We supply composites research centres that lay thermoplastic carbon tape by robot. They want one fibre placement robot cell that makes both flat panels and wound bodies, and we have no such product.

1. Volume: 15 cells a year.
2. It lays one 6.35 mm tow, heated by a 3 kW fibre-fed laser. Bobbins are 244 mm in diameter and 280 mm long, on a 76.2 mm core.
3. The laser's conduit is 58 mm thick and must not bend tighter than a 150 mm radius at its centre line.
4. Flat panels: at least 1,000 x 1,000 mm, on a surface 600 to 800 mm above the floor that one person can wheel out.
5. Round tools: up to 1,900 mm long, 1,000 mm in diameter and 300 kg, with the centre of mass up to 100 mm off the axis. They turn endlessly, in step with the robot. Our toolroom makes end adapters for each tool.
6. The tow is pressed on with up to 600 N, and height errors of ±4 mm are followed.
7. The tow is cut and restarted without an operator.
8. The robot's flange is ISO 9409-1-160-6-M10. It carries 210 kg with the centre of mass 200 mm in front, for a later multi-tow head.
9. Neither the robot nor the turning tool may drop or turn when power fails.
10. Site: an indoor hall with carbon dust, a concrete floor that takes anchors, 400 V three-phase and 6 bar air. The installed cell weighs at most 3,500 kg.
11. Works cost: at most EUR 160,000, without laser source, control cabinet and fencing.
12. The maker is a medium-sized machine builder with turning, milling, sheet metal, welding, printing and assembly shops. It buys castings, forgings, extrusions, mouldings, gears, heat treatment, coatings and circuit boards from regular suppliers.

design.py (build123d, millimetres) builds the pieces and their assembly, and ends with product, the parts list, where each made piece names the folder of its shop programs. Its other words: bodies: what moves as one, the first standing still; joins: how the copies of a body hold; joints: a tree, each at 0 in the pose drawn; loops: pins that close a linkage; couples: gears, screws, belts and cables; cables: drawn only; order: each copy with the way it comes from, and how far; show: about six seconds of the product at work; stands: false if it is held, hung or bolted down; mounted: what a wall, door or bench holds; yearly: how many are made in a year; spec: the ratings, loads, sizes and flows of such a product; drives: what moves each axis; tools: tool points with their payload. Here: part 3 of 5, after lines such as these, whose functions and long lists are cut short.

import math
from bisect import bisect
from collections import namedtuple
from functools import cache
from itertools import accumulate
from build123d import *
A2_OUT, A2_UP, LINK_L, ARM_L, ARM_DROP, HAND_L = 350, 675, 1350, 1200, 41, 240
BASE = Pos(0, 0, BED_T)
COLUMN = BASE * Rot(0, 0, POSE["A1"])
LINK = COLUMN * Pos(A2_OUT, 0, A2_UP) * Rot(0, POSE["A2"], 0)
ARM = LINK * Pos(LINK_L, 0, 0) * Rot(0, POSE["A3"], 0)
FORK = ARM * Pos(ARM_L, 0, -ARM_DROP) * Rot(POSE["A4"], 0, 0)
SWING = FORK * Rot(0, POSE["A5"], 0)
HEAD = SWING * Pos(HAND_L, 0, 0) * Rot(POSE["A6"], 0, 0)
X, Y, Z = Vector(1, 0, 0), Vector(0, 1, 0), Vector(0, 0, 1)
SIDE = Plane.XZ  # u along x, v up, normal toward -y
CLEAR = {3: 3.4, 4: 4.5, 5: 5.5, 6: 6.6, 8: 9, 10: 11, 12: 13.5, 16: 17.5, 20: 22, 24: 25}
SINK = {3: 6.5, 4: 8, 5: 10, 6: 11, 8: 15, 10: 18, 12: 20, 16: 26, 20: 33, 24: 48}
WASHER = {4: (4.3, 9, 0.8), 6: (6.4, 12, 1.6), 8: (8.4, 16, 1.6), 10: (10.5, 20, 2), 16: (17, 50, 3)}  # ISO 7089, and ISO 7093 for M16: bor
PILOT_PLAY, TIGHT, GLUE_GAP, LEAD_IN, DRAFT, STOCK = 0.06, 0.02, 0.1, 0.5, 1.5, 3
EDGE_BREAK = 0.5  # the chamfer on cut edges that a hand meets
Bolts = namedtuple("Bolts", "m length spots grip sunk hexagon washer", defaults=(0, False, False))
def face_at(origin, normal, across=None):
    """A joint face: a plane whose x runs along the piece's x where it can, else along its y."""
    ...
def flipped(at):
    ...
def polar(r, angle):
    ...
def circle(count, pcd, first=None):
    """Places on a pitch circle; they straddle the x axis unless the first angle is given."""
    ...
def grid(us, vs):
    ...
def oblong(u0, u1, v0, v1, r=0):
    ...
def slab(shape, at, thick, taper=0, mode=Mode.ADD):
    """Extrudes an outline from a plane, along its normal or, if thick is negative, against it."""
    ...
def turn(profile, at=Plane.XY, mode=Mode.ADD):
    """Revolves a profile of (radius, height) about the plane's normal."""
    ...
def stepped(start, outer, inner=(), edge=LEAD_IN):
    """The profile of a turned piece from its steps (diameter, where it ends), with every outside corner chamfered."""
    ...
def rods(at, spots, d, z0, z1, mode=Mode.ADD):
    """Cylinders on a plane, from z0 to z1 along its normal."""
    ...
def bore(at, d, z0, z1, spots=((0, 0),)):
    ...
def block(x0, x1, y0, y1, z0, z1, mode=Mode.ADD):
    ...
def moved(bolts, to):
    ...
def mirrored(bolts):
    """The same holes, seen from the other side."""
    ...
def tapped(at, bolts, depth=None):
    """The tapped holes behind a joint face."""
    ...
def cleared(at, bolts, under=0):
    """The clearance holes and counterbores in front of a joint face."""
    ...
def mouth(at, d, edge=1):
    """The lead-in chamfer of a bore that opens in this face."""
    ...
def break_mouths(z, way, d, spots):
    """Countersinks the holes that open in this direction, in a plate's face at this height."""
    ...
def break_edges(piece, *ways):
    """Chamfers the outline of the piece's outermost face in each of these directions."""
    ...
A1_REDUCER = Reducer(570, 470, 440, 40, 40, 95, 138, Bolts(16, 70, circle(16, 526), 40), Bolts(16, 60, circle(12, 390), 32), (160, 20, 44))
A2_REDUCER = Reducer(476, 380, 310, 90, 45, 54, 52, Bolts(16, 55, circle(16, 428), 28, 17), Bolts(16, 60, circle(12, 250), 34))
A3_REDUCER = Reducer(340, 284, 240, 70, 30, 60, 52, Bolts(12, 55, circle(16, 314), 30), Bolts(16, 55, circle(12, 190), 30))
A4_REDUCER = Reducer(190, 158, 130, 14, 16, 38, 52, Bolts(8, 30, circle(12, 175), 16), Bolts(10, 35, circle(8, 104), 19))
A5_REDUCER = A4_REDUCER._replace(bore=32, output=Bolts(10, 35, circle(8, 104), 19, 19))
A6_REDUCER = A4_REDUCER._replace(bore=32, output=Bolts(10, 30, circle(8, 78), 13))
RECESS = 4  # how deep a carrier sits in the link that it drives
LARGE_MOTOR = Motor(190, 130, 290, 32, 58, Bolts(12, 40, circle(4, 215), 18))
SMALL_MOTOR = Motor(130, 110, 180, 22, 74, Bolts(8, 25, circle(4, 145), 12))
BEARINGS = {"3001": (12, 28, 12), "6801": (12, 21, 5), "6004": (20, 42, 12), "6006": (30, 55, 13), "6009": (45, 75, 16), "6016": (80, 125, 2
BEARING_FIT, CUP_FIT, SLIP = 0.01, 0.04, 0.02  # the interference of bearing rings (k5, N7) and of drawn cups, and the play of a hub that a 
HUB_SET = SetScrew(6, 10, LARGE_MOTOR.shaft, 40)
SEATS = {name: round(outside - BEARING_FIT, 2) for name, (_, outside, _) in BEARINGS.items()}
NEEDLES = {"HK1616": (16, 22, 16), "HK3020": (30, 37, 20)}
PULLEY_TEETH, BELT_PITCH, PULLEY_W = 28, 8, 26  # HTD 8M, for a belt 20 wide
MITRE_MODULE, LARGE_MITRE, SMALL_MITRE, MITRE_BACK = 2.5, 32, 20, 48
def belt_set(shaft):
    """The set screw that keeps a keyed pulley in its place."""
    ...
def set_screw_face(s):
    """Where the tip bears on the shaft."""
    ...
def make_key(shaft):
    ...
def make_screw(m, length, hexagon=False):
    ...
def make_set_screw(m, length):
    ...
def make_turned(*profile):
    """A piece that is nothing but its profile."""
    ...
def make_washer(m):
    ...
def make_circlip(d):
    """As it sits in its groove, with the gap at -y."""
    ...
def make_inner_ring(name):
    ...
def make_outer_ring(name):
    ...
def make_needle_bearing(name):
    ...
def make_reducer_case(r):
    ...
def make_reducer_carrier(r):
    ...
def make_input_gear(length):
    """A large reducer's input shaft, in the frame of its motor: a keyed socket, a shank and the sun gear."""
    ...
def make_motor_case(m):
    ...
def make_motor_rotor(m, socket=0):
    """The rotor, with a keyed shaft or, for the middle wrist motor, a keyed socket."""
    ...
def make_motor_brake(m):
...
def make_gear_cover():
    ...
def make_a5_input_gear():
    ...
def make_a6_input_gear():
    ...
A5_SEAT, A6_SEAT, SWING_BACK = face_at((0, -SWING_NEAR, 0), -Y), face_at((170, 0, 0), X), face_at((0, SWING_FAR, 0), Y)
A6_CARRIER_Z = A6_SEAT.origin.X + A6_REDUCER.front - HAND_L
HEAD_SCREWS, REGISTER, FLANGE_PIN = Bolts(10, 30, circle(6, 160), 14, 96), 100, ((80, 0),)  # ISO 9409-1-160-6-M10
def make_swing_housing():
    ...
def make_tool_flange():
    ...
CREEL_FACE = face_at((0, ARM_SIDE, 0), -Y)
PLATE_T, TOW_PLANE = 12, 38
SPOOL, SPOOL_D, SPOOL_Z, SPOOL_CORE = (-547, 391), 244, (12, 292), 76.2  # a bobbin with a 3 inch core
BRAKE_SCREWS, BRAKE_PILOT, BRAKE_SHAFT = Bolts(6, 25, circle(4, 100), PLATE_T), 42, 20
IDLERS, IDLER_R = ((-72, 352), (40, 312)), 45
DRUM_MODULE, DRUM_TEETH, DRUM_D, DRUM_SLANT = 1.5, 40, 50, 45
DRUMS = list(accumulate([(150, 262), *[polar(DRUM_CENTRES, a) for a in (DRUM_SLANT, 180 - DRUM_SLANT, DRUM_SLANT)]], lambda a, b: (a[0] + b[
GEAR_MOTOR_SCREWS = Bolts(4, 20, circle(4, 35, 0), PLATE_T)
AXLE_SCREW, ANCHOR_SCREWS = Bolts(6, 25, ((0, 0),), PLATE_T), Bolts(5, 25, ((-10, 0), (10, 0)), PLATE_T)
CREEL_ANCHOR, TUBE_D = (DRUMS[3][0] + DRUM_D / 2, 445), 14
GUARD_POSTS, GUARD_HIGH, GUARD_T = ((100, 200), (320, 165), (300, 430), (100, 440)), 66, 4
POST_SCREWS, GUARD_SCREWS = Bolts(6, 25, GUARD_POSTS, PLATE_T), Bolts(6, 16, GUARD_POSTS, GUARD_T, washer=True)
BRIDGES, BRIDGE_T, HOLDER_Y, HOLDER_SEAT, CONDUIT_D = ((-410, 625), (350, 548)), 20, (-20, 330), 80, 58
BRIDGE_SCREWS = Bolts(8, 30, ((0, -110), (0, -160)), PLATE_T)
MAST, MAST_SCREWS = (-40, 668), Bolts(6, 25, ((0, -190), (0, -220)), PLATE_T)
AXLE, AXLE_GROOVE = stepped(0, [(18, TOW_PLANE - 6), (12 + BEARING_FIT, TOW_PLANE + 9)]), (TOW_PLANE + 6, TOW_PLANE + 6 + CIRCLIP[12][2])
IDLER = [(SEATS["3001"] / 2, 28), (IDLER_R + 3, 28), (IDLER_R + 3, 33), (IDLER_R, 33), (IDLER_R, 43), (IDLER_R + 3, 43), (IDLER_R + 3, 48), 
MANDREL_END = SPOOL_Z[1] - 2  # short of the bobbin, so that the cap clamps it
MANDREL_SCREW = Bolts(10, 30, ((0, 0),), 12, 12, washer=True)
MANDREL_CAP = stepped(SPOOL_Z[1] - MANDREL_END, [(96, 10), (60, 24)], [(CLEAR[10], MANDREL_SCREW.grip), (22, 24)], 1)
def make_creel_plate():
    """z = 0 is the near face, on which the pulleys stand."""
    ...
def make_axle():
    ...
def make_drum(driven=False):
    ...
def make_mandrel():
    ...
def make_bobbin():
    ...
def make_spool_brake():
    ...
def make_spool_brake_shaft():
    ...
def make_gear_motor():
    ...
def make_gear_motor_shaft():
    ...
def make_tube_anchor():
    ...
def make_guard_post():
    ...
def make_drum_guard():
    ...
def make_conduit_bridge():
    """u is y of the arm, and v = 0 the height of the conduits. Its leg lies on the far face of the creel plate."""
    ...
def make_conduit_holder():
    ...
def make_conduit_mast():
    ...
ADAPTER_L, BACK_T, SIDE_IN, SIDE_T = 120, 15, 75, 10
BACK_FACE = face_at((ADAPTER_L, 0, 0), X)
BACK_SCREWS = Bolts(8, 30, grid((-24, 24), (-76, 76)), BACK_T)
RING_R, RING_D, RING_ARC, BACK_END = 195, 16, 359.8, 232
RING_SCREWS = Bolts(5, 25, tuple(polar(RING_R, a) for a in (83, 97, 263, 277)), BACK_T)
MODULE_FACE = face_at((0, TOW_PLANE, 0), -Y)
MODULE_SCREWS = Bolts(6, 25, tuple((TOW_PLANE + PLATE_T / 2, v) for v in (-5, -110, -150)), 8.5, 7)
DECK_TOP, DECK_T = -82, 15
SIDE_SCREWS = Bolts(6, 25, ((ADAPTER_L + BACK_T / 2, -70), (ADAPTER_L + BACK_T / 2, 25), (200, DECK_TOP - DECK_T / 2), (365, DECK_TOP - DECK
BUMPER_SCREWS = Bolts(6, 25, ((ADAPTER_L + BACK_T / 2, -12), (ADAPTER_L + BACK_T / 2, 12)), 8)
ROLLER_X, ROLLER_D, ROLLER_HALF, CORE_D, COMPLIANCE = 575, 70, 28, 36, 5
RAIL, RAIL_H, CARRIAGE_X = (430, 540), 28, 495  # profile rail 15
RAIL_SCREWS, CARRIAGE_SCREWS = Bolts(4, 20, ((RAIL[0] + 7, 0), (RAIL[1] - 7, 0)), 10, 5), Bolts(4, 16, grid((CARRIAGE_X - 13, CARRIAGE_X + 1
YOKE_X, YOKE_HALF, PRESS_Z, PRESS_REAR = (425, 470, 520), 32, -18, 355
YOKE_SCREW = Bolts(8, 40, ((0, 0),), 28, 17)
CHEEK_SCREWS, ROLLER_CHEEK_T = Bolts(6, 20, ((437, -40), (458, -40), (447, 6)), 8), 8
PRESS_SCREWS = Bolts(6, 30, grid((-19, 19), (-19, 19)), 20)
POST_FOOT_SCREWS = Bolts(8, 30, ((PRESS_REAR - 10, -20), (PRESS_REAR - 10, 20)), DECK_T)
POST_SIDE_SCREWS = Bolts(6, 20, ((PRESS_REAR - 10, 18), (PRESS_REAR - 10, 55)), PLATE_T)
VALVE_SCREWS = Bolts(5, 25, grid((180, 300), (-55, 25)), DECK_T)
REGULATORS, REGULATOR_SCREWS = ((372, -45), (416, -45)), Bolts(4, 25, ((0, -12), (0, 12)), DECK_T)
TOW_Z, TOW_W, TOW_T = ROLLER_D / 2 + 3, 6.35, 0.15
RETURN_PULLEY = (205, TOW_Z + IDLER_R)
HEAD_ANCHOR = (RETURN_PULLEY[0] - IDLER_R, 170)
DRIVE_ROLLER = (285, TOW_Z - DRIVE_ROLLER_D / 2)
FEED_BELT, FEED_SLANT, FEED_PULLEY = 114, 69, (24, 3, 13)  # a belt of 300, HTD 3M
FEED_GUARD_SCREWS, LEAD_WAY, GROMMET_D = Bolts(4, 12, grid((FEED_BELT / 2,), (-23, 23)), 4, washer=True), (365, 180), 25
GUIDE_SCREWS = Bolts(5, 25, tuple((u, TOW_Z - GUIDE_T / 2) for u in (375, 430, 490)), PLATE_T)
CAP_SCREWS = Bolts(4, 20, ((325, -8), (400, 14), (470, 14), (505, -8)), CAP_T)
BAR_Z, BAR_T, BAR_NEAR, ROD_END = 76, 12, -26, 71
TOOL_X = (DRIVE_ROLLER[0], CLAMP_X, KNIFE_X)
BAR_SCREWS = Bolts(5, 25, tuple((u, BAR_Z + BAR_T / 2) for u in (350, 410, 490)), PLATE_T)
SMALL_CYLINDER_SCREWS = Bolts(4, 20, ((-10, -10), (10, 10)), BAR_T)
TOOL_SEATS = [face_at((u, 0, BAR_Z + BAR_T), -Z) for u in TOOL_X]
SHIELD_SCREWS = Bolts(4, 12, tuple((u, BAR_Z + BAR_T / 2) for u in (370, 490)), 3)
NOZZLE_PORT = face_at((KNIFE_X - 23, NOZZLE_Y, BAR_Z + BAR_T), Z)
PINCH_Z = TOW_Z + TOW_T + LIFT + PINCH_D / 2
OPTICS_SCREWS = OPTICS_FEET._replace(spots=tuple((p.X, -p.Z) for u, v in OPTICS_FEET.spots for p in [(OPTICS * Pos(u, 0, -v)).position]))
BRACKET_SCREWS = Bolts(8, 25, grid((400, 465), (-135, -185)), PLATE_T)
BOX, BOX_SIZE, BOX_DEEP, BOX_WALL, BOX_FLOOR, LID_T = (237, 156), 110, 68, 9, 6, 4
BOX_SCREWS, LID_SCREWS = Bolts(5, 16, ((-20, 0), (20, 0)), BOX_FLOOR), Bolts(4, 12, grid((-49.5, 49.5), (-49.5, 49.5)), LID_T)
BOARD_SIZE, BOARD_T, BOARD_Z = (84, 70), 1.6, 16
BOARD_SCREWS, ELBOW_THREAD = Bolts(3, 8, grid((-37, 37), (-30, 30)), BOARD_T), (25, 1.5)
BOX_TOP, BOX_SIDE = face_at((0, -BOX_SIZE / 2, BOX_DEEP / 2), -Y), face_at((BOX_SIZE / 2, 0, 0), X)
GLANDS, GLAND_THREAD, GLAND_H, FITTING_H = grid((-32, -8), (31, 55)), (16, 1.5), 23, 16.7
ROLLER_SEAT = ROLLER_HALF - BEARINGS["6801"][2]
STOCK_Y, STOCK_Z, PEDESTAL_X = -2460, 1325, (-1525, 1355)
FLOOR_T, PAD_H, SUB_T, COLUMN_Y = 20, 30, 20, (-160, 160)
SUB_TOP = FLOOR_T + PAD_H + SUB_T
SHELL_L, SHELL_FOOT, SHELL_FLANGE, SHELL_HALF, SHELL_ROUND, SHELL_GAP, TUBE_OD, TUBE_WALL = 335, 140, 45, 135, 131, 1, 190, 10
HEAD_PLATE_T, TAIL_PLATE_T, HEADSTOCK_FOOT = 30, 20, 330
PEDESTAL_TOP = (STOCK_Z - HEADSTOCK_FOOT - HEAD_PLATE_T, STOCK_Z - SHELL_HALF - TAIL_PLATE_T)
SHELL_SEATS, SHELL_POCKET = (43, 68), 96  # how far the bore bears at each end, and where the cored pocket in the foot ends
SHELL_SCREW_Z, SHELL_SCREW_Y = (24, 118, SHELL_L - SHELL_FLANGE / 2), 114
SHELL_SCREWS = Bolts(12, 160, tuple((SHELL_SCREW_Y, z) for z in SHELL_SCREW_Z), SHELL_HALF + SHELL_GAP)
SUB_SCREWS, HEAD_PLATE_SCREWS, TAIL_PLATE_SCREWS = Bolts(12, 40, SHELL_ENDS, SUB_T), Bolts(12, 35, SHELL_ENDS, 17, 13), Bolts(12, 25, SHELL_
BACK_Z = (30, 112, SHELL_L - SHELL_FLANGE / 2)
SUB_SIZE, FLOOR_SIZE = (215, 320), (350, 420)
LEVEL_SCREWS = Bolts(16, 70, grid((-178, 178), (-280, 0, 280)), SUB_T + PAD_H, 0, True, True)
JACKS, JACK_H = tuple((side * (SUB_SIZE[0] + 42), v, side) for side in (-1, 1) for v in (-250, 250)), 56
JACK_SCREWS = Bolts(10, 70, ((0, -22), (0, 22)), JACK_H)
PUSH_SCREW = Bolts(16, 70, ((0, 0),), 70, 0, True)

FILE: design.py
@cache
def make_sub_plate():
    u, v = SUB_SIZE
    with BuildPart() as plate:
        slab(oblong(-u, u, -v, v, 6), Plane.XY, SUB_T)
        break_edges(plate, Z, -Z)
        cleared(Plane.XY, SUB_SCREWS)
        bore(Plane.XY, CLEAR[20], 0, SUB_T, LEVEL_SCREWS.spots)
    return plate.part


@cache
def shell_outside():
    """Half a clamp sleeve: z runs along the tube, and x = 0 is the middle of the split."""
    split = face_at((SHELL_GAP - STOCK, 0, 0), X)
    with BuildPart() as shell:
        rods(Plane.XY, [(split.origin.X, 0)], 2 * SHELL_ROUND, SHELL_FOOT - 10, SHELL_L - SHELL_FLANGE + 10)
        block(-200, split.origin.X, -200, 200, 0, SHELL_L, Mode.SUBTRACT)
        for z0, z1 in ((-STOCK - 2.5, SHELL_FOOT + 2), (SHELL_L - SHELL_FLANGE - 2, SHELL_L + STOCK + 2.5)):
            slab(oblong(-SHELL_HALF - 2, SHELL_HALF + 2, z0, z1, 4.5), split, SHELL_HALF + 2 * STOCK - SHELL_GAP, taper=DRAFT)
    return shell.part


@cache
def shell_inside():
    seat, relief = TUBE_OD / 2 - 2, TUBE_OD / 2 + 8
    with BuildPart() as room:
        turn([(0, -44), (seat, -40), (seat, SHELL_SEATS[0] + 10), (relief, SHELL_SEATS[0] + 20), (relief, SHELL_L - SHELL_SEATS[1] - 8), (seat, SHELL_L - SHELL_SEATS[1] + 8), (seat, SHELL_L + 40), (0, SHELL_L + 44)],
             face_at((SHELL_GAP - STOCK, 0, 0), Z))
        pocket = SHELL_HALF - 18
        slab([(-12, -pocket), (pocket, -pocket, 25), (pocket, pocket, 25), (-12, pocket)], Plane.XY.offset(SHELL_SEATS[0]), SHELL_POCKET - SHELL_SEATS[0])
    return room.part


@cache
def make_clamp_shell():
    split = face_at((SHELL_GAP, 0, 0), X)
    with BuildPart() as shell:
        add(shell_outside())
        add(shell_inside(), mode=Mode.SUBTRACT)
        block(SHELL_GAP, SHELL_HALF, -200, 200, 0, SHELL_L, Mode.INTERSECT)
        bore(Plane.XY, TUBE_OD, 0, SHELL_L)
        bore(split, CLEAR[12], 0, SHELL_HALF, SHELL_SCREWS.spots)
        tapped(flipped(split), SHELL_SCREWS._replace(spots=[(-u, -v) for u, v in SHELL_SCREWS.spots]))
        tapped(flipped(Plane.XY), SUB_SCREWS._replace(spots=grid((105,), (-80, 80))))
        tapped(face_at((SHELL_HALF, 0, 0), X), SUB_SCREWS._replace(spots=[(0, z) for z in BACK_Z]))
    return shell.part


def column_length(top):
    return top - SUB_TOP - 10


def make_column_tube(top):
    return make_turned(*stepped(0, [(TUBE_OD, column_length(top))], [(TUBE_OD - 2 * TUBE_WALL, column_length(top))], 0))


# ---------------------------------------------------------------- headstock; z runs along its axis, y is up, and z = 0 is the reducer's seat
HEADSTOCK = Plane((-1258, STOCK_Y, STOCK_Z), x_dir=Y, z_dir=X).location
GEARCASE_R, GEARCASE_Z, GEARCASE_WALL, COVER_R, COVER_END = 275, (-207, -32), 42, 263, -342
COVER_SKIN, FOOT_LAND = 13, 282  # the rear cover's wall, and where the milled lands on the foot begin
GEARCASE_SCREWS = Bolts(16, 55, grid((-160, -70), (-312, 312)), 30, 0, True)
LAND = GEARCASE_SCREWS.grip - HEADSTOCK_FOOT
LAND_SECTION = [(FOOT_LAND, LAND, 10), (334, LAND), (354, LAND - 20), (400, LAND - 20), (400, -240), (FOOT_LAND, -240)]  # its slope breaks the edge of the foot
REAR_COVER_SCREWS = Bolts(10, 60, (*[polar(248, a) for a in (0, 60, 120, 180)], (-248, -230), (248, -230)), 40, 100)
FACEPLATE_D, FACEPLATE_T, FACEPLATE_BORE = 490, 50, 140
FACEPLATE_SCREWS = A3_REDUCER.output._replace(sunk=16)
MANDREL_HOLES = circle(12, 400)
EYE_FACE = face_at((0, COVER_R - 6, -258), Y)
COVER_BOSS_D, EYE_BOSS = 32, (0, COVER_R - 22)  # the eye bolt's boss ends just past its thread


def arch(r, bottom, corner=6):
    return [(-r, -bottom, corner), (r, -bottom, corner), (r, r, r - 1), (-r, r, r - 1)]


GEARCASE_ROOM, COVER_ROOM = arch(GEARCASE_R - GEARCASE_WALL, HEADSTOCK_FOOT - GEARCASE_WALL, 20), arch(COVER_R - COVER_SKIN, HEADSTOCK_FOOT - 3 - COVER_SKIN, 12)


@cache
def gearcase_outside():
    rear, length = Plane.XY.offset(GEARCASE_Z[0] - STOCK), GEARCASE_Z[1] - GEARCASE_Z[0] + STOCK
    with BuildPart() as case:
        slab(arch(GEARCASE_R + 3, HEADSTOCK_FOOT), rear, length, taper=DRAFT)
        fillet(case.faces().sort_by(Axis.Z)[-1].edges(), 4)
        slab(oblong(-338, 338, -HEADSTOCK_FOOT - STOCK - 2.5, GEARCASE_SCREWS.grip + STOCK + 2.5 - HEADSTOCK_FOOT, 7), rear, length - 6, taper=1.1)
        turn([(0, GEARCASE_Z[1] - 5), (175, GEARCASE_Z[1] - 5), (173, STOCK), (0, STOCK)])
    return case.part


@cache
def gearcase_inside():
    with BuildPart() as room:
        slab(GEARCASE_ROOM, Plane.XY.offset(GEARCASE_Z[0] - STOCK), GEARCASE_Z[1] - GEARCASE_Z[0] - 19, taper=2)
        turn([(0, -60), (A3_REDUCER.body / 2 - STOCK, -60), (A3_REDUCER.body / 2 - STOCK - 3, 40), (0, 40)])
    return room.part


@cache
def make_gearcase():
    foot = face_at((0, -HEADSTOCK_FOOT, 0), Y, Z)
    with BuildPart() as case:
        add(gearcase_outside())
        add(gearcase_inside(), mode=Mode.SUBTRACT)
        block(-400, 400, -HEADSTOCK_FOOT, 400, GEARCASE_Z[0], 0, Mode.INTERSECT)
        case_seat(Plane.XY, A3_REDUCER)
        tapped(flipped(Plane.XY.offset(GEARCASE_Z[0])), mirrored(REAR_COVER_SCREWS))
        cleared(foot, GEARCASE_SCREWS)
        for side in (-1, 1):
            slab([(side * u, v, *r) for u, v, *r in LAND_SECTION[::side]], Plane.XY, GEARCASE_Z[0], mode=Mode.SUBTRACT)
        break_edges(case, Z, -Z)
    return case.part


@cache
def rear_cover_outside():
    joint, length = Plane.XY.offset(GEARCASE_Z[0] + STOCK), GEARCASE_Z[0] - COVER_END + 2 * STOCK
    with BuildPart() as cover:
        slab(arch(COVER_R + 1, HEADSTOCK_FOOT - 3, 24), joint, -length, taper=DRAFT)
        fillet(cover.faces().sort_by(Axis.Z)[0].edges(), 14)
    return cover.part


@cache
def rear_cover_inside():
    """The room under the cover, less the bosses for its screws, the eye bolt and the motor."""
    r, joint, roof = LARGE_MOTOR.pilot / 2 - STOCK, GEARCASE_Z[0] + STOCK, COVER_END + COVER_SKIN
    with BuildPart() as room:
        slab(COVER_ROOM, Plane.XY.offset(joint), roof - joint, taper=2 * DRAFT)  # the wall thickens toward the roof, which feeds it
        rods(Plane.XY, REAR_COVER_SCREWS.spots, COVER_BOSS_D, roof, joint, Mode.SUBTRACT)
        rods(Plane.XY, [EYE_BOSS], COVER_BOSS_D, roof, EYE_FACE.origin.Z + COVER_BOSS_D / 2, Mode.SUBTRACT)
        rods(Plane.XY, LARGE_MOTOR.bolts.spots, 28, roof, COVER_END + 34, Mode.SUBTRACT)
        turn([(0, COVER_END - 35), (r - 2, COVER_END - 35), (r, COVER_END + 40), (0, COVER_END + 40)])
    return room.part


@cache
def make_rear_cover():
    motor = flipped(Plane.XY.offset(COVER_END))
    with BuildPart() as cover:
        add(rear_cover_outside())
        add(rear_cover_inside(), mode=Mode.SUBTRACT)
        block(-400, 400, -400, 400, COVER_END - 10, GEARCASE_Z[0], Mode.INTERSECT)
        slab(oblong(-104, 104, -104, 104, 12), motor, 10, mode=Mode.SUBTRACT)
        motor_seat(motor, LARGE_MOTOR, 30)
        cleared(flipped(Plane.XY.offset(GEARCASE_Z[0])), mirrored(REAR_COVER_SCREWS))
        bore(EYE_FACE, 38, 0, 10)
        bore(EYE_FACE, 16, -40, 0)
    return cover.part


@cache
def make_eye_bolt():
    """DIN 580 M16."""
    with BuildPart() as eye:
        turn([(0, -27), (8, -27), (8, 0), (17.5, 0), (17.5, 6), (10, 14), (0, 14)])
        with Locations(SIDE.location * Pos(0, 33, 0)):
            Torus(24.5, 7)
    return eye.part


@cache
def make_faceplate():
    """z = 0 is the carrier's face."""
    with BuildPart() as plate:
        rods(Plane.XY, [(0, 0)], FACEPLATE_D, -RECESS, FACEPLATE_T - RECESS)
        break_edges(plate, Z, -Z)
        bore(Plane.XY, FACEPLATE_BORE, -RECESS, FACEPLATE_T)
        mouth(Plane.XY.offset(FACEPLATE_T - RECESS), FACEPLATE_BORE, EDGE_BREAK)
        carrier_seat(Plane.XY, A3_REDUCER._replace(output=FACEPLATE_SCREWS))
        break_mouths(FACEPLATE_T - RECESS, Z, SINK[FACEPLATE_SCREWS.m], FACEPLATE_SCREWS.spots)
        bore(Plane.XY, 12, -RECESS, FACEPLATE_T, MANDREL_HOLES)
        break_mouths(FACEPLATE_T - RECESS, Z, 12, MANDREL_HOLES)
        break_mouths(-RECESS, -Z, 12, MANDREL_HOLES)
    return plate.part


@cache
def make_head_plate():
    with BuildPart() as plate:
        slab(oblong(-138, 236, -340, 340, 15), Plane.XY, HEAD_PLATE_T)
        break_edges(plate, Z, -Z)
        cleared(Plane.XY, HEAD_PLATE_SCREWS)
        break_mouths(HEAD_PLATE_T, Z, SINK[HEAD_PLATE_SCREWS.m], HEAD_PLATE_SCREWS.spots)
        tapped(Plane.XY.offset(HEAD_PLATE_T), moved(GEARCASE_SCREWS, (HEADSTOCK.position.X - PEDESTAL_X[0], 0)), HEAD_PLATE_T)
    return plate.part


# ---------------------------------------------------------------- tailstock; z runs from the rear of its clamp shells toward the headstock
TAIL_REAR = 1470
TAILSTOCK = Plane((TAIL_REAR, STOCK_Y, STOCK_Z), x_dir=Z, z_dir=-X).location
TAIL_SCREWS = Bolts(12, 40, tuple((TAIL_REAR - PEDESTAL_X[1] - z, 0) for z in BACK_Z), TAIL_PLATE_T)
TAIL_HEADS = [(TAIL_REAR - PEDESTAL_X[1] - z, -SHELL_SCREW_Y) for z in SHELL_SCREW_Z]  # room for the heads of the housing's clamp screws
TAIL_BEARING_Z = (8, SHELL_L - 8 - BEARINGS["32016"][2])
TAIL_BARREL = stepped(0, [(TUBE_OD, SHELL_L)], [(SEATS["32016"], TAIL_BEARING_Z[0] + 29), (114, TAIL_BEARING_Z[1]), (SEATS["32016"], SHELL_L)], 1)
SPINDLE_NOSE = SHELL_L + 22
TAIL_SPINDLE = stepped(TAIL_BEARING_Z[0] + 2, [(80 + TIGHT, SHELL_L - 8), (92, SHELL_L + 2), (130 - PILOT_PLAY, SPINDLE_NOSE)], edge=1)
TAIL_FACE_SCREWS, TAIL_CAP_SCREW = Bolts(12, 35, circle(6, 108), 16), Bolts(16, 60, ((0, 0),), 32)
TAIL_FACEPLATE = stepped(-16, [(285, 50)], [(130, 0), (60, TAIL_FACE_SCREWS.grip), (130, 50)], 1.5)
TAIL_CAP_L = 140
TAIL_CAP = stepped(0, [(92, 12), (68, TAIL_CAP_L)], edge=1)


@cache
def make_tail_plate():
    with BuildPart() as plate:
        slab(oblong(-225, 138, -298, 298, 8), Plane.XY, TAIL_PLATE_T)
        break_edges(plate, Z, -Z)
        cleared(Plane.XY, TAIL_PLATE_SCREWS)
        cleared(Plane.XY, TAIL_SCREWS)
        bore(Plane.XY, CLEAR[20], 0, TAIL_PLATE_T, TAIL_HEADS)
        break_mouths(TAIL_PLATE_T, Z, SINK[TAIL_PLATE_SCREWS.m], TAIL_PLATE_SCREWS.spots)
        break_mouths(0, -Z, CLEAR[20], TAIL_HEADS)
    return plate.part


@cache
def make_tail_spindle():
    with BuildPart() as spindle:
        turn(TAIL_SPINDLE)
        tapped(Plane.XY.offset(SPINDLE_NOSE), TAIL_FACE_SCREWS, 20)
        tapped(flipped(Plane.XY.offset(TAIL_BEARING_Z[0] + 2)), TAIL_CAP_SCREW)
    return spindle.part


@cache
def make_tail_cap():
    """It presses the rear bearing's inner ring, and so sets the preload."""
    with BuildPart() as cap:
        turn(TAIL_CAP)
        cleared(Plane.XY.offset(-2), TAIL_CAP_SCREW._replace(sunk=TAIL_CAP_L))
    return cap.part


@cache
def make_tail_faceplate():
    with BuildPart() as plate:
        turn(TAIL_FACEPLATE)
        cleared(Plane.XY, TAIL_FACE_SCREWS)
        bore(Plane.XY, 12, 22, 50, circle(8, 240))
    return plate.part


# ---------------------------------------------------------------- lay-up trolley; its origin is on the floor under the middle of the board
TROLLEY = Pos(5, -2486, 0)
TABLE_TOP, TABLE, PLY_T, DECK_PLY = 700, (1200, 2060), 18, 25
FRAME, RAIL_BOX, RAIL_WALL = (950, 2040), 60, 3
FRAME_TOP = TABLE_TOP - 2 * PLY_T - DECK_PLY
LEG_X, LEG_Y, CASTOR_H, CASTOR_PLATE_T = 304, (-880, 880), 200, 15
CROSS_Y = (RAIL_BOX / 2 - FRAME[1] / 2, *LEG_Y, FRAME[1] / 2 - RAIL_BOX / 2)
LEG_L = FRAME_TOP - RAIL_BOX - CASTOR_H - CASTOR_PLATE_T
CASTOR_SCREWS = Bolts(10, 16, grid((-40, 40), (-52.5, 52.5)), 3)
DECK_Y = (-800, 0, 800)
DECK_SCREWS = Bolts(8, 90, grid((RAIL_BOX / 2 - FRAME[0] / 2, FRAME[0] / 2 - RAIL_BOX / 2), DECK_Y), 15, 10, washer=True)
SHEET, SHEET_T, SHEET_Y = (1170, 1530), 3, 265
SHEET_HOLES = grid((-495, 495), (-720, 720))
HOLD_DOWNS = grid((-150, 150), (935,))  # screws from below, which hold the boards at the arm's end
CLAMP_REACH, CLAMP_AT, CLAMP_PAD = 85, (395, FRAME[1] / 2 - 22), FRAME_TOP - RAIL_BOX - TABLE_TOP


@cache
def make_box_tube(length, holes=()):
    """Square tube along x, centred on the origin."""
    with BuildPart() as tube:
        end = face_at((-length / 2, 0, 0), X)
        slab(oblong(-RAIL_BOX / 2, RAIL_BOX / 2, -RAIL_BOX / 2, RAIL_BOX / 2, RAIL_WALL + 1), end, length)
        slab(oblong(*[side * (RAIL_BOX / 2 - RAIL_WALL) for side in (-1, 1, -1, 1)], 1), end, length, mode=Mode.SUBTRACT)
        if holes:
            bore(Plane.XY, CLEAR[8], -RAIL_BOX, RAIL_BOX, [(u, 0) for u in holes])
    return tube.part


@cache
def make_castor_plate():
    with BuildPart() as plate:
        slab(oblong(-55, 55, -70, 70, 8), Plane.XY, CASTOR_PLATE_T)
        tapped(Plane.XY.offset(CASTOR_PLATE_T), CASTOR_SCREWS, CASTOR_PLATE_T)
    return plate.part


@cache
def make_castor():
    """A castor with a 160 wheel; z = 0 is its plate's upper face. It is braked, and drawn as one piece."""
    axle = face_at((0, 0, 80 - CASTOR_H), X)
    with BuildPart() as castor:
        slab(oblong(-55, 55, -70, 70, 10), Plane.XY, -CASTOR_SCREWS.grip)
        for u in (-28, 24):
            slab([(-60, CASTOR_H - 81), (-18, -18, 16), (18, -18, 16), (60, CASTOR_H - 81)], axle.offset(u), 4)
        turn([(0, -20), (80, -20, 8), (80, 20, 8), (0, 20)], axle)
        rods(axle, [(0, 0)], 20, -36, 36)
        bore(Plane.XY, CLEAR[10], -CASTOR_SCREWS.grip, 0, CASTOR_SCREWS.spots)
    return castor.part

@cache
def make_trolley_deck():
    with BuildPart() as deck:
        block(-FRAME[0] / 2, FRAME[0] / 2, -FRAME[1] / 2, FRAME[1] / 2, 0, DECK_PLY)
        bore(Plane.XY, CLEAR[8], 0, DECK_PLY, DECK_SCREWS.spots)
        bore(Plane.XY, SINK[10], DECK_PLY - DECK_SCREWS.sunk, DECK_PLY, DECK_SCREWS.spots)
        bore(Plane.XY, CLEAR[6], 0, DECK_PLY, HOLD_DOWNS)
        bore(Plane.XY, SINK[8], 0, DECK_SCREWS.sunk, HOLD_DOWNS)
    return deck.part


def make_lock_nut():
    """ISO 7040 M8."""
    with BuildPart() as nut:
        slab([polar(13 / math.sqrt(3), 60 * k) for k in range(6)], Plane.XY, 6.8)
        turn([(0, 6.8), (6.1, 6.8), (6.1, 9.2, 0.9), (0, 9.2)])
        bore(Plane.XY, 8, 0, 9.2)
    return nut.part


@cache
def make_board():
    with BuildPart() as board:
        block(-TABLE[0] / 2, TABLE[0] / 2, -TABLE[1] / 2, TABLE[1] / 2, 0, PLY_T)
        bore(Plane.XY, 4.2, 0, PLY_T, [*[(u, v + SHEET_Y) for u, v in SHEET_HOLES], *HOLD_DOWNS])
    return board.part


@cache
def make_lay_up_sheet():
    with BuildPart() as sheet:
        slab(oblong(-SHEET[0] / 2, SHEET[0] / 2, -SHEET[1] / 2, SHEET[1] / 2, 5), Plane.XY, SHEET_T)
        break_edges(sheet, Z, -Z)
        bore(Plane.XY, 8, 0, SHEET_T, SHEET_HOLES)
    return sheet.part


def make_sheet_screw():
    return make_turned((0, -32), (2, -32), (3.15, -29), (3.15, 0), (6, 0), (6, 4.6, 2.5), (0, 4.6))


@cache
def make_screw_clamp():
    """Its upper jaw bears on z = 0 at the origin, and its pad under the trolley's rail."""
    pad, bar = CLAMP_PAD, -CLAMP_REACH
    with BuildPart() as clamp:
        block(bar - 14, bar + 14, -4, 4, -330, 20)
        slab([(bar - 18, 4), (-20, 4), (-16, 0), (16, 0), (16, 9, 4), (bar + 10, 30, 10), (bar - 18, 30, 8)], SIDE.offset(-11), 22)
        slab([(bar - 18, pad - 75, 5), (bar + 18, pad - 75), (16, pad - 62, 5), (16, pad - 40, 5), (bar - 18, pad - 42, 5)], SIDE.offset(-11), 22)
        bore(Plane.XY, 12, pad - 80, pad - 30)
    return clamp.part


def make_clamp_spindle():
    pad = CLAMP_PAD
    return make_turned((0, pad - 180), (15, pad - 180, 8), (16, pad - 85, 6), (6, pad - 85), (6, pad - 10), (13, pad - 6), (13, pad), (0, pad))


def make_film_roll():
    return make_turned(*stepped(-368, [(52, 368)], [(40, 368)], 1))


# ---------------------------------------------------------------- where the pieces sit; z of each place is the piece's axis
def seat(frame, face):
    return frame * face.location


def up(at, z):
    return at * Pos(0, 0, z)


def back(at):
    """The same place, facing the other way."""
    return at * Rot(180, 0, 0)


def half_tooth(at, teeth):
    return at * Rot(0, 0, 180 / teeth)


ALONG, NEAR, FAR = face_at((0, 0, 0), X), SIDE, face_at((0, 0, 0), Y)
PANEL = seat(BASE, PANEL_FACE)
PINION = COLUMN * Pos(A1_MOTOR.origin.X, 0, A1_GEAR_Z - 1)
CENTRE_GEAR = half_tooth(up(COLUMN, A1_GEAR_Z), CENTRE_TEETH)
ROD_EYE = BALANCER * Pos(PULL.length, 0, 0)
CRANK_SEAT = seat(LINK, face_at((CRANK[0], BALANCER_Y, CRANK[1]), -Y))
HOSE_CLAMPS = [*[seat(LINK, pad) for pad in HOSE_PADS], seat(ARM, ARM_HOSE_PAD), seat(COLUMN, HOSE_LEDGE)]
LARGE_MOTORS = [back(seat(COLUMN, A1_MOTOR)), back(seat(COLUMN, A2_MOTOR)), back(seat(ARM, A3_MOTOR)), up(HEADSTOCK, COVER_END)]

DRIVE, TUBES = seat(ARM, DRIVE_LINE), seat(FORK * Pos(-ARM_L, 0, 0), ALONG)
SMALL_MOTORS = [DRIVE * Pos(0, v, MOTOR_FACE) for v in (MOTOR_PITCH, -MOTOR_PITCH, 0)]
LARGE_CASES, SMALL_CASES = [at * Rot(0, 0, a) for at, a in zip(LARGE_MOTORS, (180, 90, -90, 180))], [at * Rot(0, 0, 90) for at in SMALL_MOTORS]  # turned to where their cables come from
WRIST, A4_SEAT = seat(ARM, FRONT_FACE), seat(ARM, FRONT_FACE.offset(WRIST_SEAT))
CROSS = FORK * Pos(CROSS_X, 0, 0)
CARTRIDGES = [seat(CROSS, NEAR), seat(CROSS, FAR), seat(SWING, ALONG)]
A5_SIDE, A6_SIDE = seat(FORK, NEAR), seat(FORK, FAR)
CROSS_SHAFTS = [half_tooth(CARTRIDGES[0], LARGE_MITRE), half_tooth(CARTRIDGES[1], SMALL_MITRE), half_tooth(seat(SWING, FAR), SMALL_MITRE), CARTRIDGES[2]]
A5_PINION, A6_PINION = back(up(TUBES, APEX)), up(TUBES, APEX)
CROSS_BEARINGS = [*[up(shaft, z) for shaft in CROSS_SHAFTS for z in BEARING_Z], up(A5_SIDE, BEARING_Z[1])]
SMALL_KEYS = [*[up(shaft, z) for shaft in CROSS_SHAFTS for z in (GEAR_KEY, PULLEY_Z + PULLEY_W / 2)], up(A5_SIDE, PULLEY_Z + PULLEY_W / 2), *[up(TUBES, z) for z in A6_SHAFT.keys]]
SMALL_NEEDLES = [up(TUBES, A5_TUBE.start), up(TUBES, A5_TUBE.end - NEEDLES["HK1616"][2]), up(seat(FORK, GEAR_COVER_FACE), -4), up(TUBES, MID_SPAN)]
SWING_BEARING = up(A6_SIDE, SWING_FAR - BEARINGS["6016"][2])
NOSE = seat(HEAD, ALONG)
HUBS = [PINION, *LARGE_MOTORS[1:]]
MOTOR_PULLEYS = [up(at, x - MOTOR_FACE) for at, x in zip(SMALL_MOTORS, (A4_PULLEY_X, A5_PULLEY_X))]
WRIST_PULLEYS = [up(at, PULLEY_Z) for at in (*CROSS_SHAFTS[:3], A5_SIDE)]
KEYED_HUBS = [*[(at, SMALL_MOTOR.shaft) for at in MOTOR_PULLEYS], (up(DRIVE, A4_PULLEY_X), A4_TUBE.d), (up(TUBES, A5_PULLEY_X), A5_TUBE.d),
              *[(at, A6_SHAFT.d) for at in (*WRIST_PULLEYS, up(CROSS_SHAFTS[3], PULLEY_Z))]]

CREEL = seat(ARM, CREEL_FACE)
SPOOL_AXIS, DRIVE_DRUM_AXIS = CREEL * Pos(*SPOOL), CREEL * Pos(*DRUMS[0])
MODULE, MODULE_BACK = seat(HEAD, MODULE_FACE), seat(HEAD, FAR.offset(TOW_PLANE + PLATE_T))
IDLER_AXES = [*[CREEL * Pos(*at) for at in IDLERS], MODULE * Pos(*RETURN_PULLEY)]
DRUM_AXES = [CREEL * Pos(*at) * Rot(0, 0, k % 2 * 180 / DRUM_TEETH) for k, at in enumerate(DRUMS)][1:]
AXLES = [*IDLER_AXES, *DRUM_AXES]
ANCHORS = [CREEL * Pos(*CREEL_ANCHOR), MODULE * Pos(*HEAD_ANCHOR)]
BRIDGE_SEATS = [seat(ARM * Pos(u - BRIDGE_T / 2, 0, v), ALONG) for u, v in BRIDGES]
HOLDERS = [*[back(BRIDGE_SEATS[0] * Pos(y, 0, 0)) for y in HOLDER_Y], *[BRIDGE_SEATS[1] * Pos(y, 0, BRIDGE_T) for y in HOLDER_Y]]
MAST_SEAT = seat(ARM * Pos(MAST[0] - BRIDGE_T / 2, ARM_SIDE + PLATE_T, MAST[1]), ALONG)

BACK_PLATE, HEAD_DECK, TOW_GUIDE = seat(HEAD, BACK_FACE), up(HEAD, DECK_TOP), up(HEAD, TOW_Z)
BUMPER = back(up(HEAD, -BACK_END))
PRESS = seat(HEAD * Pos(YOKE_X[0] - 15, 0, PRESS_Z), ALONG)
ROLLER = seat(HEAD * Pos(ROLLER_X, 0, 0), FAR)
TOOLS = [seat(HEAD, at) for at in TOOL_SEATS]
PINCH = seat(HEAD * Pos(TOOL_X[0], 0, PINCH_Z), FAR)
FEED_ROLLER = MODULE * Pos(*DRIVE_ROLLER) * Rot(0, 0, FEED_SLANT)
GEAR_MOTORS = [up(DRIVE_DRUM_AXIS, -PLATE_T), back(FEED_ROLLER * Pos(FEED_BELT, 0, 0))]
FEED_PULLEYS = [FEED_ROLLER * Pos(u, 0, -PLATE_T - 2 - FEED_PULLEY[2]) for u in (0, FEED_BELT)]
WHEEL_BEARINGS = [*[up(axle, TOW_PLANE - 6) for axle in AXLES], up(FEED_ROLLER, -PLATE_T)]
ROLLER_BEARINGS = [up(ROLLER, z) for z in (-ROLLER_HALF, ROLLER_SEAT)]
REGULATOR_SEATS = [HEAD_DECK * Pos(u, v, -DECK_T) for u, v in REGULATORS]
JUNCTION = MODULE_BACK * Pos(BOX[0], -BOX[1], 0)
GLAND_SEATS = [seat(JUNCTION, BOX_SIDE) * Pos(u, v, 0) for u, v in GLANDS]
AIR_PORTS = [seat(HEAD, NOZZLE_PORT), up(ROLLER, YOKE_HALF + ROLLER_CHEEK_T)]
FEED_GUARD = up(back(FEED_ROLLER), PLATE_T)
SHIELD = seat(HEAD, NEAR.offset(-BAR_NEAR))

PEDESTALS = [Pos(x, STOCK_Y, 0) for x in PEDESTAL_X]
TOPS = [up(pedestal, top) for pedestal, top in zip(PEDESTALS, PEDESTAL_TOP)]
SLEEVES = [*[end for pedestal, top in zip(PEDESTALS, TOPS) for y in COLUMN_Y for end in (pedestal * Pos(0, y, SUB_TOP), back(top * Pos(0, y, 0)))], TAILSTOCK]
SHELLS = [sleeve * Rot(0, 0, a) for sleeve in SLEEVES for a in (0, 180)]
TAIL_BEARINGS = [up(TAILSTOCK, z) for z in TAIL_BEARING_Z]
FACEPLATE = up(HEADSTOCK, A3_REDUCER.front)
CASTORS = [TROLLEY * Pos(side * LEG_X, y, CASTOR_H) for y in LEG_Y for side in (-1, 1)]
FRAME_MIDDLE, TABLE_FACE = up(TROLLEY, FRAME_TOP - RAIL_BOX / 2), up(TROLLEY, TABLE_TOP)
CLAMPS = [TABLE_FACE * Pos(side * CLAMP_AT[0], -CLAMP_AT[1], 0) * Rot(0, 0, 90 + side * 45) for side in (-1, 1)]
FILM_ROLL = seat(TABLE_FACE * Pos(97, -552, 26), ALONG)

# Every screwed joint: the body that carries it, its screws, and its faces, whose normals point to the heads.
FASTENINGS = {
    "foot": ("base", FOOT_BOLTS, BASE),
    "panel": ("base", PANEL_SCREWS, PANEL),
    "sockets": ("base", PLUG_SCREWS, up(PANEL, PANEL_T)),
    "converter": ("base", CARD_SCREWS, PANEL),
    "earth": ("base", EARTH_SCREW, seat(BASE, EARTH_FACE)),
    "A1 output": ("base", A1_REDUCER.output, seat(BASE, A1_CARRIER)),
    "A1 case": ("column", A1_REDUCER.case, seat(COLUMN, A1_SEAT)),
    "A1 motor": ("column", LARGE_MOTOR.bolts, back(LARGE_MOTORS[0])),
    "A2 case": ("column", A2_REDUCER.case, seat(COLUMN, A2_SEAT)),
    "A2 motor": ("column", LARGE_MOTOR.bolts, back(LARGE_MOTORS[1])),
    **{f"trunnion {n}": ("column", TRUNNION_SCREWS, seat(COLUMN, ear)) for n, ear in enumerate(EAR_FACES, 1)},
    "balancer cover": ("balancer", HOOD_SCREWS, up(BALANCER, HOOD_TOP)),
    "A2 output": ("link", A2_REDUCER.output, seat(LINK, SHOULDER_CARRIER)),
    "A3 output": ("link", A3_REDUCER.output, seat(LINK, ELBOW_CARRIER)),
    "column hose": ("column", HOSE_CLAMP_SCREWS, HOSE_CLAMPS[3]),
    "link hose": ("link", HOSE_CLAMP_SCREWS, *HOSE_CLAMPS[:2]),
    "arm hose": ("arm", HOSE_CLAMP_SCREWS, HOSE_CLAMPS[2]),
    "A3 case": ("arm", A3_REDUCER.case, seat(ARM, A3_SEAT)),
    "A3 motor": ("arm", LARGE_MOTOR.bolts, back(LARGE_MOTORS[2])),
    "motor plate": ("arm", MOTOR_PLATE_SCREWS, seat(ARM, REAR_FACE)),
    "wrist motors": ("arm", SMALL_MOTOR.bolts, *map(back, SMALL_MOTORS)),
    "wrist housing": ("arm", WRIST_SCREWS, WRIST),
    "A4 case": ("arm", A4_REDUCER.case, A4_SEAT),
    "A4 output": ("fork", A4_REDUCER.output, seat(FORK, A4_CARRIER)),
    "A5 cartridge": ("fork", CARTRIDGE_SCREWS, up(CARTRIDGES[0], CHEEK_OUT)),
    "A6 cartridge": ("fork", CARTRIDGE_SCREWS, up(CARTRIDGES[1], CHEEK_OUT)),
    "gear cover": ("fork", GEAR_COVER_SCREWS, seat(FORK, GEAR_COVER_FACE)),
    "A5 hub": ("fork", HUB_SCREWS, up(A5_SIDE, CHEEK_OUT)),
    "A6 hub": ("fork", HUB_SCREWS, up(A6_SIDE, CHEEK_OUT)),
    "A5 output": ("fork", A5_REDUCER.output, up(A5_SIDE, A5_CARRIER_Z)),
    "A5 cover": ("fork", COVER_SCREWS, up(A5_SIDE, CHEEK_OUT)),
    "A6 cover": ("fork", COVER_SCREWS, up(A6_SIDE, CHEEK_OUT)),
    "A5 case": ("swing", A5_REDUCER.case, seat(SWING, A5_SEAT)),
    "swing cartridge": ("swing", CARTRIDGE_SCREWS, up(CARTRIDGES[2], CHEEK_OUT)),
    "A6 case": ("swing", A6_REDUCER.case, seat(SWING, A6_SEAT)),
    "A6 output": ("head", A6_REDUCER.output, up(NOSE, A6_CARRIER_Z)),
    "creel": ("arm", CREEL_SCREWS, seat(ARM, A3_MOTOR)),
    "spool brake": ("arm", BRAKE_SCREWS, up(SPOOL_AXIS, -PLATE_T)),
    "mandrel cap": ("spool", MANDREL_SCREW, up(SPOOL_AXIS, MANDREL_END)),
    "creel axles": ("arm", AXLE_SCREW, *map(back, IDLER_AXES[:2] + DRUM_AXES)),
    "drum motor": ("arm", GEAR_MOTOR_SCREWS, GEAR_MOTORS[0]),
    "creel anchor": ("arm", ANCHOR_SCREWS, back(ANCHORS[0])),
    "guard posts": ("arm", mirrored(POST_SCREWS), back(CREEL)),
    "guard": ("arm", GUARD_SCREWS, up(CREEL, GUARD_HIGH)),
    "bridges": ("arm", BRIDGE_SCREWS, *[CREEL * Pos(u, v, -PLATE_T) for u, v in BRIDGES]),
    "mast": ("arm", MAST_SCREWS, CREEL * Pos(*MAST, -PLATE_T)),
    "adapter": ("head", HEAD_SCREWS, NOSE),
    "back plate": ("head", BACK_SCREWS, BACK_PLATE),
    "guard ring": ("head", RING_SCREWS, BACK_PLATE),
    "module plate": ("head", MODULE_SCREWS, back(up(BACK_PLATE, BACK_T))),
    "bumper": ("head", BUMPER_SCREWS, BUMPER),
    "near plate": ("head", SIDE_SCREWS, seat(HEAD, NEAR.offset(SIDE_IN))),
    "far plate": ("head", mirrored(SIDE_SCREWS), seat(HEAD, FAR.offset(SIDE_IN))),
    "post foot": ("head", POST_FOOT_SCREWS, back(HEAD_DECK)),
    "post side": ("head", POST_SIDE_SCREWS, back(MODULE)),
    "press": ("head", PRESS_SCREWS, back(seat(HEAD * Pos(PRESS_REAR, 0, PRESS_Z), ALONG))),
    "rail": ("head", RAIL_SCREWS, HEAD_DECK),
    "valves": ("head", VALVE_SCREWS, up(HEAD_DECK, -DECK_T)),
    "regulators": ("head", REGULATOR_SCREWS, *REGULATOR_SEATS),
    "carriage": ("yoke", CARRIAGE_SCREWS, up(HEAD_DECK, RAIL_H)),
    "press rod": ("yoke", YOKE_SCREW, up(PRESS, 15)),
    "near cheek": ("yoke", CHEEK_SCREWS, seat(HEAD, NEAR.offset(YOKE_HALF))),
    "far cheek": ("yoke", mirrored(CHEEK_SCREWS), seat(HEAD, FAR.offset(YOKE_HALF))),
    "head axle": ("head", AXLE_SCREW, back(IDLER_AXES[2])),
    "head anchor": ("head", ANCHOR_SCREWS, back(ANCHORS[1])),
    "feed motor": ("head", GEAR_MOTOR_SCREWS, GEAR_MOTORS[1]),
    "feed guard": ("head", FEED_GUARD_SCREWS, FEED_GUARD),
    "tow guide": ("head", mirrored(GUIDE_SCREWS), back(MODULE)),
    "guide cap": ("head", CAP_SCREWS, TOW_GUIDE),
    "cylinder bar": ("head", mirrored(BAR_SCREWS), back(MODULE)),
    "tool cylinders": ("head", SMALL_CYLINDER_SCREWS, *TOOLS),
    "shield": ("head", SHIELD_SCREWS, SHIELD),
    "optics bracket": ("head", BRACKET_SCREWS, MODULE_BACK),
    "optics": ("head", OPTICS_SCREWS, MODULE_BACK),
    "junction box": ("head", BOX_SCREWS, JUNCTION),
    "board": ("head", BOARD_SCREWS, up(JUNCTION, BOARD_Z)),
    "lid": ("head", LID_SCREWS, up(JUNCTION, BOX_DEEP)),
    **{f"sleeve {k} {side}": ("base", SHELL_SCREWS, seat(SHELLS[2 * k + side], ALONG.offset(-SHELL_GAP))) for k in range(len(SLEEVES)) for side in (0, 1)},
    **{f"sub plate {k}": ("base", SUB_SCREWS, back(up(pedestal, SUB_TOP))) for k, pedestal in enumerate(PEDESTALS)},
    "levelling": ("base", LEVEL_SCREWS, *[up(pedestal, FLOOR_T) for pedestal in PEDESTALS]),
    "jacks": ("base", JACK_SCREWS, *[pedestal * Pos(u, v, FLOOR_T) for pedestal in PEDESTALS for u, v, _ in JACKS]),
    **{f"push {way}": ("base", PUSH_SCREW, *[seat(pedestal, face_at((way * SUB_SIZE[0], v, SUB_TOP - SUB_T / 2), X * way)) for pedestal in PEDESTALS for _, v, side in JACKS if side == way]) for way in (-1, 1)},
    "head plate": ("base", HEAD_PLATE_SCREWS, TOPS[0]),
    "tail plate": ("base", TAIL_PLATE_SCREWS, TOPS[1]),
    "gearcase": ("base", GEARCASE_SCREWS, Pos(HEADSTOCK.position.X, STOCK_Y, STOCK_Z - HEADSTOCK_FOOT)),
    "rear cover": ("base", mirrored(REAR_COVER_SCREWS), back(up(HEADSTOCK, GEARCASE_Z[0]))),
    "headstock motor": ("base", LARGE_MOTOR.bolts, back(LARGE_MOTORS[3])),
    "headstock case": ("base", A3_REDUCER.case, HEADSTOCK),
    "faceplate": ("faceplate", FACEPLATE_SCREWS, FACEPLATE),
    "tailstock": ("base", TAIL_SCREWS, back(up(TOPS[1], TAIL_PLATE_T))),
    "tail faceplate": ("tail spindle", TAIL_FACE_SCREWS, up(TAILSTOCK, SPINDLE_NOSE)),
    "tail cap": ("tail spindle", TAIL_CAP_SCREW, back(up(TAIL_BEARINGS[0], 2))),
    "castors": ("base", CASTOR_SCREWS, *map(back, CASTORS)),
    "deck": ("base", DECK_SCREWS, up(TROLLEY, FRAME_TOP)),
}
PAINTED = ("A2 output", "A3 output", "A5 cover", "A6 cover")  # their heads are painted with the arm
Screw = namedtuple("Screw", "joint body bolts place")
SCREWS, WASHERS = {}, {}
for joint, (body, bolts, *faces) in FASTENINGS.items():
    kind = f"{'Bolt' if bolts.hexagon else 'Painted screw' if joint in PAINTED else 'Screw'} M{bolts.m}x{bolts.length}"
    seats = [face * Pos(u, v, bolts.grip) for face in faces for u, v in bolts.spots]
    SCREWS.setdefault(kind, []).extend(Screw(joint, body, bolts, up(at, WASHER[bolts.m][2]) if bolts.washer else at) for at in seats)
    if bolts.washer:
        WASHERS.setdefault(f"Washer M{bolts.m}", []).extend(Screw(joint, body, bolts, at) for at in seats)


def set_screw(at, s):
    return seat(at, set_screw_face(s).offset(s.length)) * make_set_screw(s.m, s.length)


def washers(kind):
    return [s.place * make_washer(s.bolts.m) for s in WASHERS[kind]]


def screws(kind):
    return [s.place * make_screw(s.bolts.m, s.bolts.length, s.bolts.hexagon) for s in SCREWS[kind]]


if __name__ == "__main__":
    assembly = Compound(children=[
        BASE * make_bedplate(),  # Bedplate-1
        BASE * make_base(),  # Base-1
        seat(BASE, EARTH_FACE) * make_earth_lug(),  # Earth lug-1
        PANEL * make_connector_panel(),  # Connector panel-1
        *[PANEL * Pos(u, v, PANEL_T) * make_base_socket() for u, v in PLUGS],  # Base socket
        PANEL * make_resolver_converter(),  # Resolver converter-1
        *[at * make_motor_case(LARGE_MOTOR) for at in LARGE_CASES],  # Large motor
        *[at * make_motor_rotor(LARGE_MOTOR) for at in LARGE_MOTORS],  # Large rotor
        *[at * make_motor_brake(LARGE_MOTOR) for at in LARGE_MOTORS],  # Large brake
        *[at * make_motor_resolver(LARGE_MOTOR) for at in LARGE_MOTORS],  # Large resolver
        seat(COLUMN, A1_SEAT) * make_reducer_case(A1_REDUCER),  # A1 reducer case-1
        seat(BASE, A1_SEAT) * make_reducer_carrier(A1_REDUCER),  # A1 reducer carrier-1
        seat(COLUMN, A1_SEAT) * make_a1_input_sleeve(),  # A1 reducer input-1
        COLUMN * make_column(),  # Column-1
        COLUMN * make_turned(*GUIDE_TUBE),  # Cable guide tube-1
        seat(COLUMN, A1_SEAL_FACE.offset(-A1_SEAL_DEPTH)) * make_a1_seal(),  # A1 shaft seal-1
        PINION * make_a1_pinion(),  # A1 pinion-1
        *[set_screw(at, HUB_SET) for at in HUBS],  # Hub set screw
        CENTRE_GEAR * make_centre_gear(),  # A1 centre gear-1
        seat(COLUMN, A2_SEAT) * make_reducer_case(A2_REDUCER),  # A2 reducer case-1
        seat(LINK, NEAR.offset(-A2_SEAT.origin.Y)) * make_reducer_carrier(A2_REDUCER),  # A2 reducer carrier-1
        LARGE_MOTORS[1] * make_input_gear(250),  # A2 reducer input-1
        *[seat(COLUMN, ear) * make_trunnion_pin() for ear in EAR_FACES],  # Trunnion pin
        BALANCER * make_balancer_barrel(),  # Counterbalance-1
        ROD_EYE * make_balancer_rod(),  # Counterbalance rod-1
        BALANCER * make_balancer_cover(-1),  # Counterbalance cover-1
        BALANCER * make_balancer_cover(1),  # Counterbalance far cover-1
        LINK * make_link_arm(),  # Link arm-1
        CRANK_SEAT * make_crank_pin(),  # Crank pin-1
        back(up(CRANK_SEAT, LUG_BACK)) * make_circlip(CRANK_PIN_D),  # Crank circlip-1
        seat(LINK, CORE_HOLE) * make_turned(*CORE_PLUG),  # Core plug-1
        *[at * make_hose_clamp() for at in HOSE_CLAMPS],  # Hose clamp
        seat(ARM, A3_SEAT) * make_reducer_case(A3_REDUCER),  # A3 reducer case-1
        seat(LINK * Pos(LINK_L, 0, 0), A3_SEAT) * make_reducer_carrier(A3_REDUCER),  # A3 reducer carrier-1
        LARGE_MOTORS[2] * make_input_gear(320),  # A3 reducer input-1
        ARM * make_arm_housing(),  # Arm housing-1
        seat(ARM, REAR_FACE) * make_motor_plate(),  # Motor plate-1
        *[at * make_motor_case(SMALL_MOTOR) for at in SMALL_CASES],  # Small motor
        *[at * make_motor_rotor(SMALL_MOTOR) for at in SMALL_MOTORS[:2]],  # Small rotor
        up(TUBES, MOTOR_FACE) * make_motor_rotor(SMALL_MOTOR, A6_SHAFT.d),  # Socket rotor-1
        *[at * make_motor_brake(SMALL_MOTOR) for at in SMALL_MOTORS],  # Small brake
        *[at * make_motor_resolver(SMALL_MOTOR) for at in SMALL_MOTORS],  # Small resolver
        *[at * make_pulley(SMALL_MOTOR.shaft) for at in MOTOR_PULLEYS],  # Motor pulley
        *[set_screw(at, belt_set(d)) for at, d in KEYED_HUBS],  # Wrist set screw
        *[up(DRIVE, x) * Rot(0, 0, a) * make_belt(MOTOR_PITCH) for x, a in ((A4_PULLEY_X, 90), (A5_PULLEY_X, -90))],  # Motor belt
        DRIVE * make_wrist_shaft(A4_TUBE),  # A4 tube-1
        TUBES * make_wrist_shaft(A5_TUBE),  # A5 tube-1
        TUBES * make_wrist_shaft(A6_SHAFT),  # A6 shaft-1
        TUBES * make_turned(*TUBE_SPACER),  # Tube spacer-1

        up(A6_PINION, MITRE_BACK) * make_turned(*THRUST_BEARING),  # Thrust bearing-1
        up(DRIVE, A4_PULLEY_X) * make_pulley(A4_TUBE.d, over=BEARING_FIT + SLIP),  # A4 pulley-1
        up(TUBES, A5_PULLEY_X) * make_pulley(A5_TUBE.d, over=BEARING_FIT + SLIP),  # A5 pulley-1
        *[up(DRIVE, z) * make_key(A4_TUBE.d) for z in A4_TUBE.keys],  # A4 key
        *[up(TUBES, z) * make_key(A5_TUBE.d) for z in A5_TUBE.keys],  # A5 key
        *[at * make_key(A6_SHAFT.d) for at in SMALL_KEYS],  # Small key
        up(DRIVE, BULKHEAD[0]) * make_outer_ring("6009"),  # A4 tube bearing-1
        up(DRIVE, BULKHEAD[0]) * make_inner_ring("6009"),  # A4 tube inner ring-1
        *[up(DRIVE, z) * make_needle_bearing("HK3020") for z in (A4_TUBE.start, MID_SPAN)],  # Large needle bearing
        *[at * make_needle_bearing("HK1616") for at in SMALL_NEEDLES],  # Small needle bearing
        WRIST * make_wrist_housing(),  # Wrist housing-1
        A4_SEAT * make_reducer_case(A4_REDUCER),  # A4 reducer case-1
        up(TUBES, ARM_FRONT + WRIST_SEAT) * make_reducer_carrier(A4_REDUCER),  # A4 reducer carrier-1
        A4_SEAT * make_a4_input_sleeve(),  # A4 reducer input-1
        FORK * make_fork(),  # Fork-1
        seat(FORK, GAUGE_BOSS) * make_gauge_cap(),  # Mastering gauge-1
        seat(FORK, A4_CARRIER) * make_outer_ring("6006"),  # A5 tube bearing-1
        seat(FORK, A4_CARRIER) * make_inner_ring("6006"),  # A5 tube inner ring-1
        A5_PINION * make_mitre_gear(LARGE_MITRE, A5_TUBE.d),  # A5 mitre pinion-1
        CROSS_SHAFTS[0] * make_mitre_gear(LARGE_MITRE, A6_SHAFT.d),  # A5 mitre wheel-1
        *[at * make_mitre_gear(SMALL_MITRE, A6_SHAFT.d) for at in (A6_PINION, *CROSS_SHAFTS[1:])],  # A6 mitre gear
        *[at * make_cartridge() for at in CARTRIDGES],  # Bearing cartridge
        *[at * make_cross_shaft() for at in CROSS_SHAFTS],  # Cross shaft
        *[at * make_turned(*CROSS_SPACER) for at in CROSS_SHAFTS],  # Cross spacer
        *[at * make_outer_ring("6004") for at in CROSS_BEARINGS],  # Cross bearing
        *[at * make_inner_ring("6004") for at in CROSS_BEARINGS],  # Cross inner ring
        *[at * make_pulley(A6_SHAFT.d) for at in WRIST_PULLEYS],  # Wrist pulley
        *[up(at, PULLEY_Z) * make_belt(-CROSS_X) for at in CARTRIDGES[:2]],  # Wrist belt
        seat(FORK, GEAR_COVER_FACE) * make_gear_cover(),  # Gear cover-1
        A5_SIDE * make_a5_hub(),  # A5 hub-1
        A6_SIDE * make_a6_hub(),  # A6 hub-1
        *[seat(FORK, cheek) * make_fork_cover() for cheek in CHEEKS],  # Fork cover
        seat(SWING, A5_SEAT) * make_reducer_case(A5_REDUCER),  # A5 reducer case-1
        seat(FORK, A5_SEAT) * make_reducer_carrier(A5_REDUCER),  # A5 reducer carrier-1
        A5_SIDE * make_a5_input_gear(),  # A5 reducer input-1
        SWING * make_swing_housing(),  # Swing housing-1
        SWING_BEARING * make_outer_ring("6016"),  # Swing bearing-1
        SWING_BEARING * make_inner_ring("6016"),  # Swing inner ring-1
        seat(SWING, A6_SEAT) * make_reducer_case(A6_REDUCER),  # A6 reducer case-1
        up(NOSE, A6_SEAT.origin.X - HAND_L) * make_reducer_carrier(A6_REDUCER),  # A6 reducer carrier-1
        CARTRIDGES[2] * make_a6_input_gear(),  # A6 reducer input-1
        NOSE * make_tool_flange(),  # Tool flange-1
        CREEL * make_creel_plate(),  # Creel plate-1
        up(SPOOL_AXIS, -PLATE_T) * make_spool_brake(),  # Spool brake-1
        up(SPOOL_AXIS, -PLATE_T) * make_spool_brake_shaft(),  # Spool brake shaft-1
        SPOOL_AXIS * make_mandrel(),  # Mandrel-1
        SPOOL_AXIS * make_bobbin(),  # Bobbin-1
        up(SPOOL_AXIS, MANDREL_END) * make_turned(*MANDREL_CAP),  # Mandrel cap-1
        *[at * make_axle() for at in AXLES],  # Axle
        *[up(at, AXLE_GROOVE[0]) * make_circlip(12) for at in AXLES],  # Axle circlip
        *[at * make_outer_ring("3001") for at in WHEEL_BEARINGS],  # Wheel bearing
        *[at * make_inner_ring("3001") for at in WHEEL_BEARINGS],  # Wheel inner ring
        *[at * make_turned(*IDLER) for at in IDLER_AXES],  # Tow pulley
        DRIVE_DRUM_AXIS * make_drum(driven=True),  # Drive drum-1
        *[at * make_drum() for at in DRUM_AXES],  # Drum
        *[at * make_gear_motor() for at in GEAR_MOTORS],  # Gear motor
        *[at * make_gear_motor_shaft() for at in GEAR_MOTORS],  # Gear motor shaft
        *[at * make_tube_anchor() for at in ANCHORS],  # Tube anchor
        *[CREEL * Pos(*at) * make_guard_post() for at in GUARD_POSTS],  # Guard post
        up(CREEL, GUARD_HIGH) * make_drum_guard(),  # Drum guard-1
        *[at * make_conduit_bridge() for at in BRIDGE_SEATS],  # Conduit bridge
        *[at * make_conduit_holder() for at in HOLDERS],  # Conduit holder
        *[back(up(at, -BRIDGE_T)) * make_circlip(HOLDER_SEAT) for at in HOLDERS],  # Holder circlip
        MAST_SEAT * make_conduit_mast(),  # Conduit mast-1
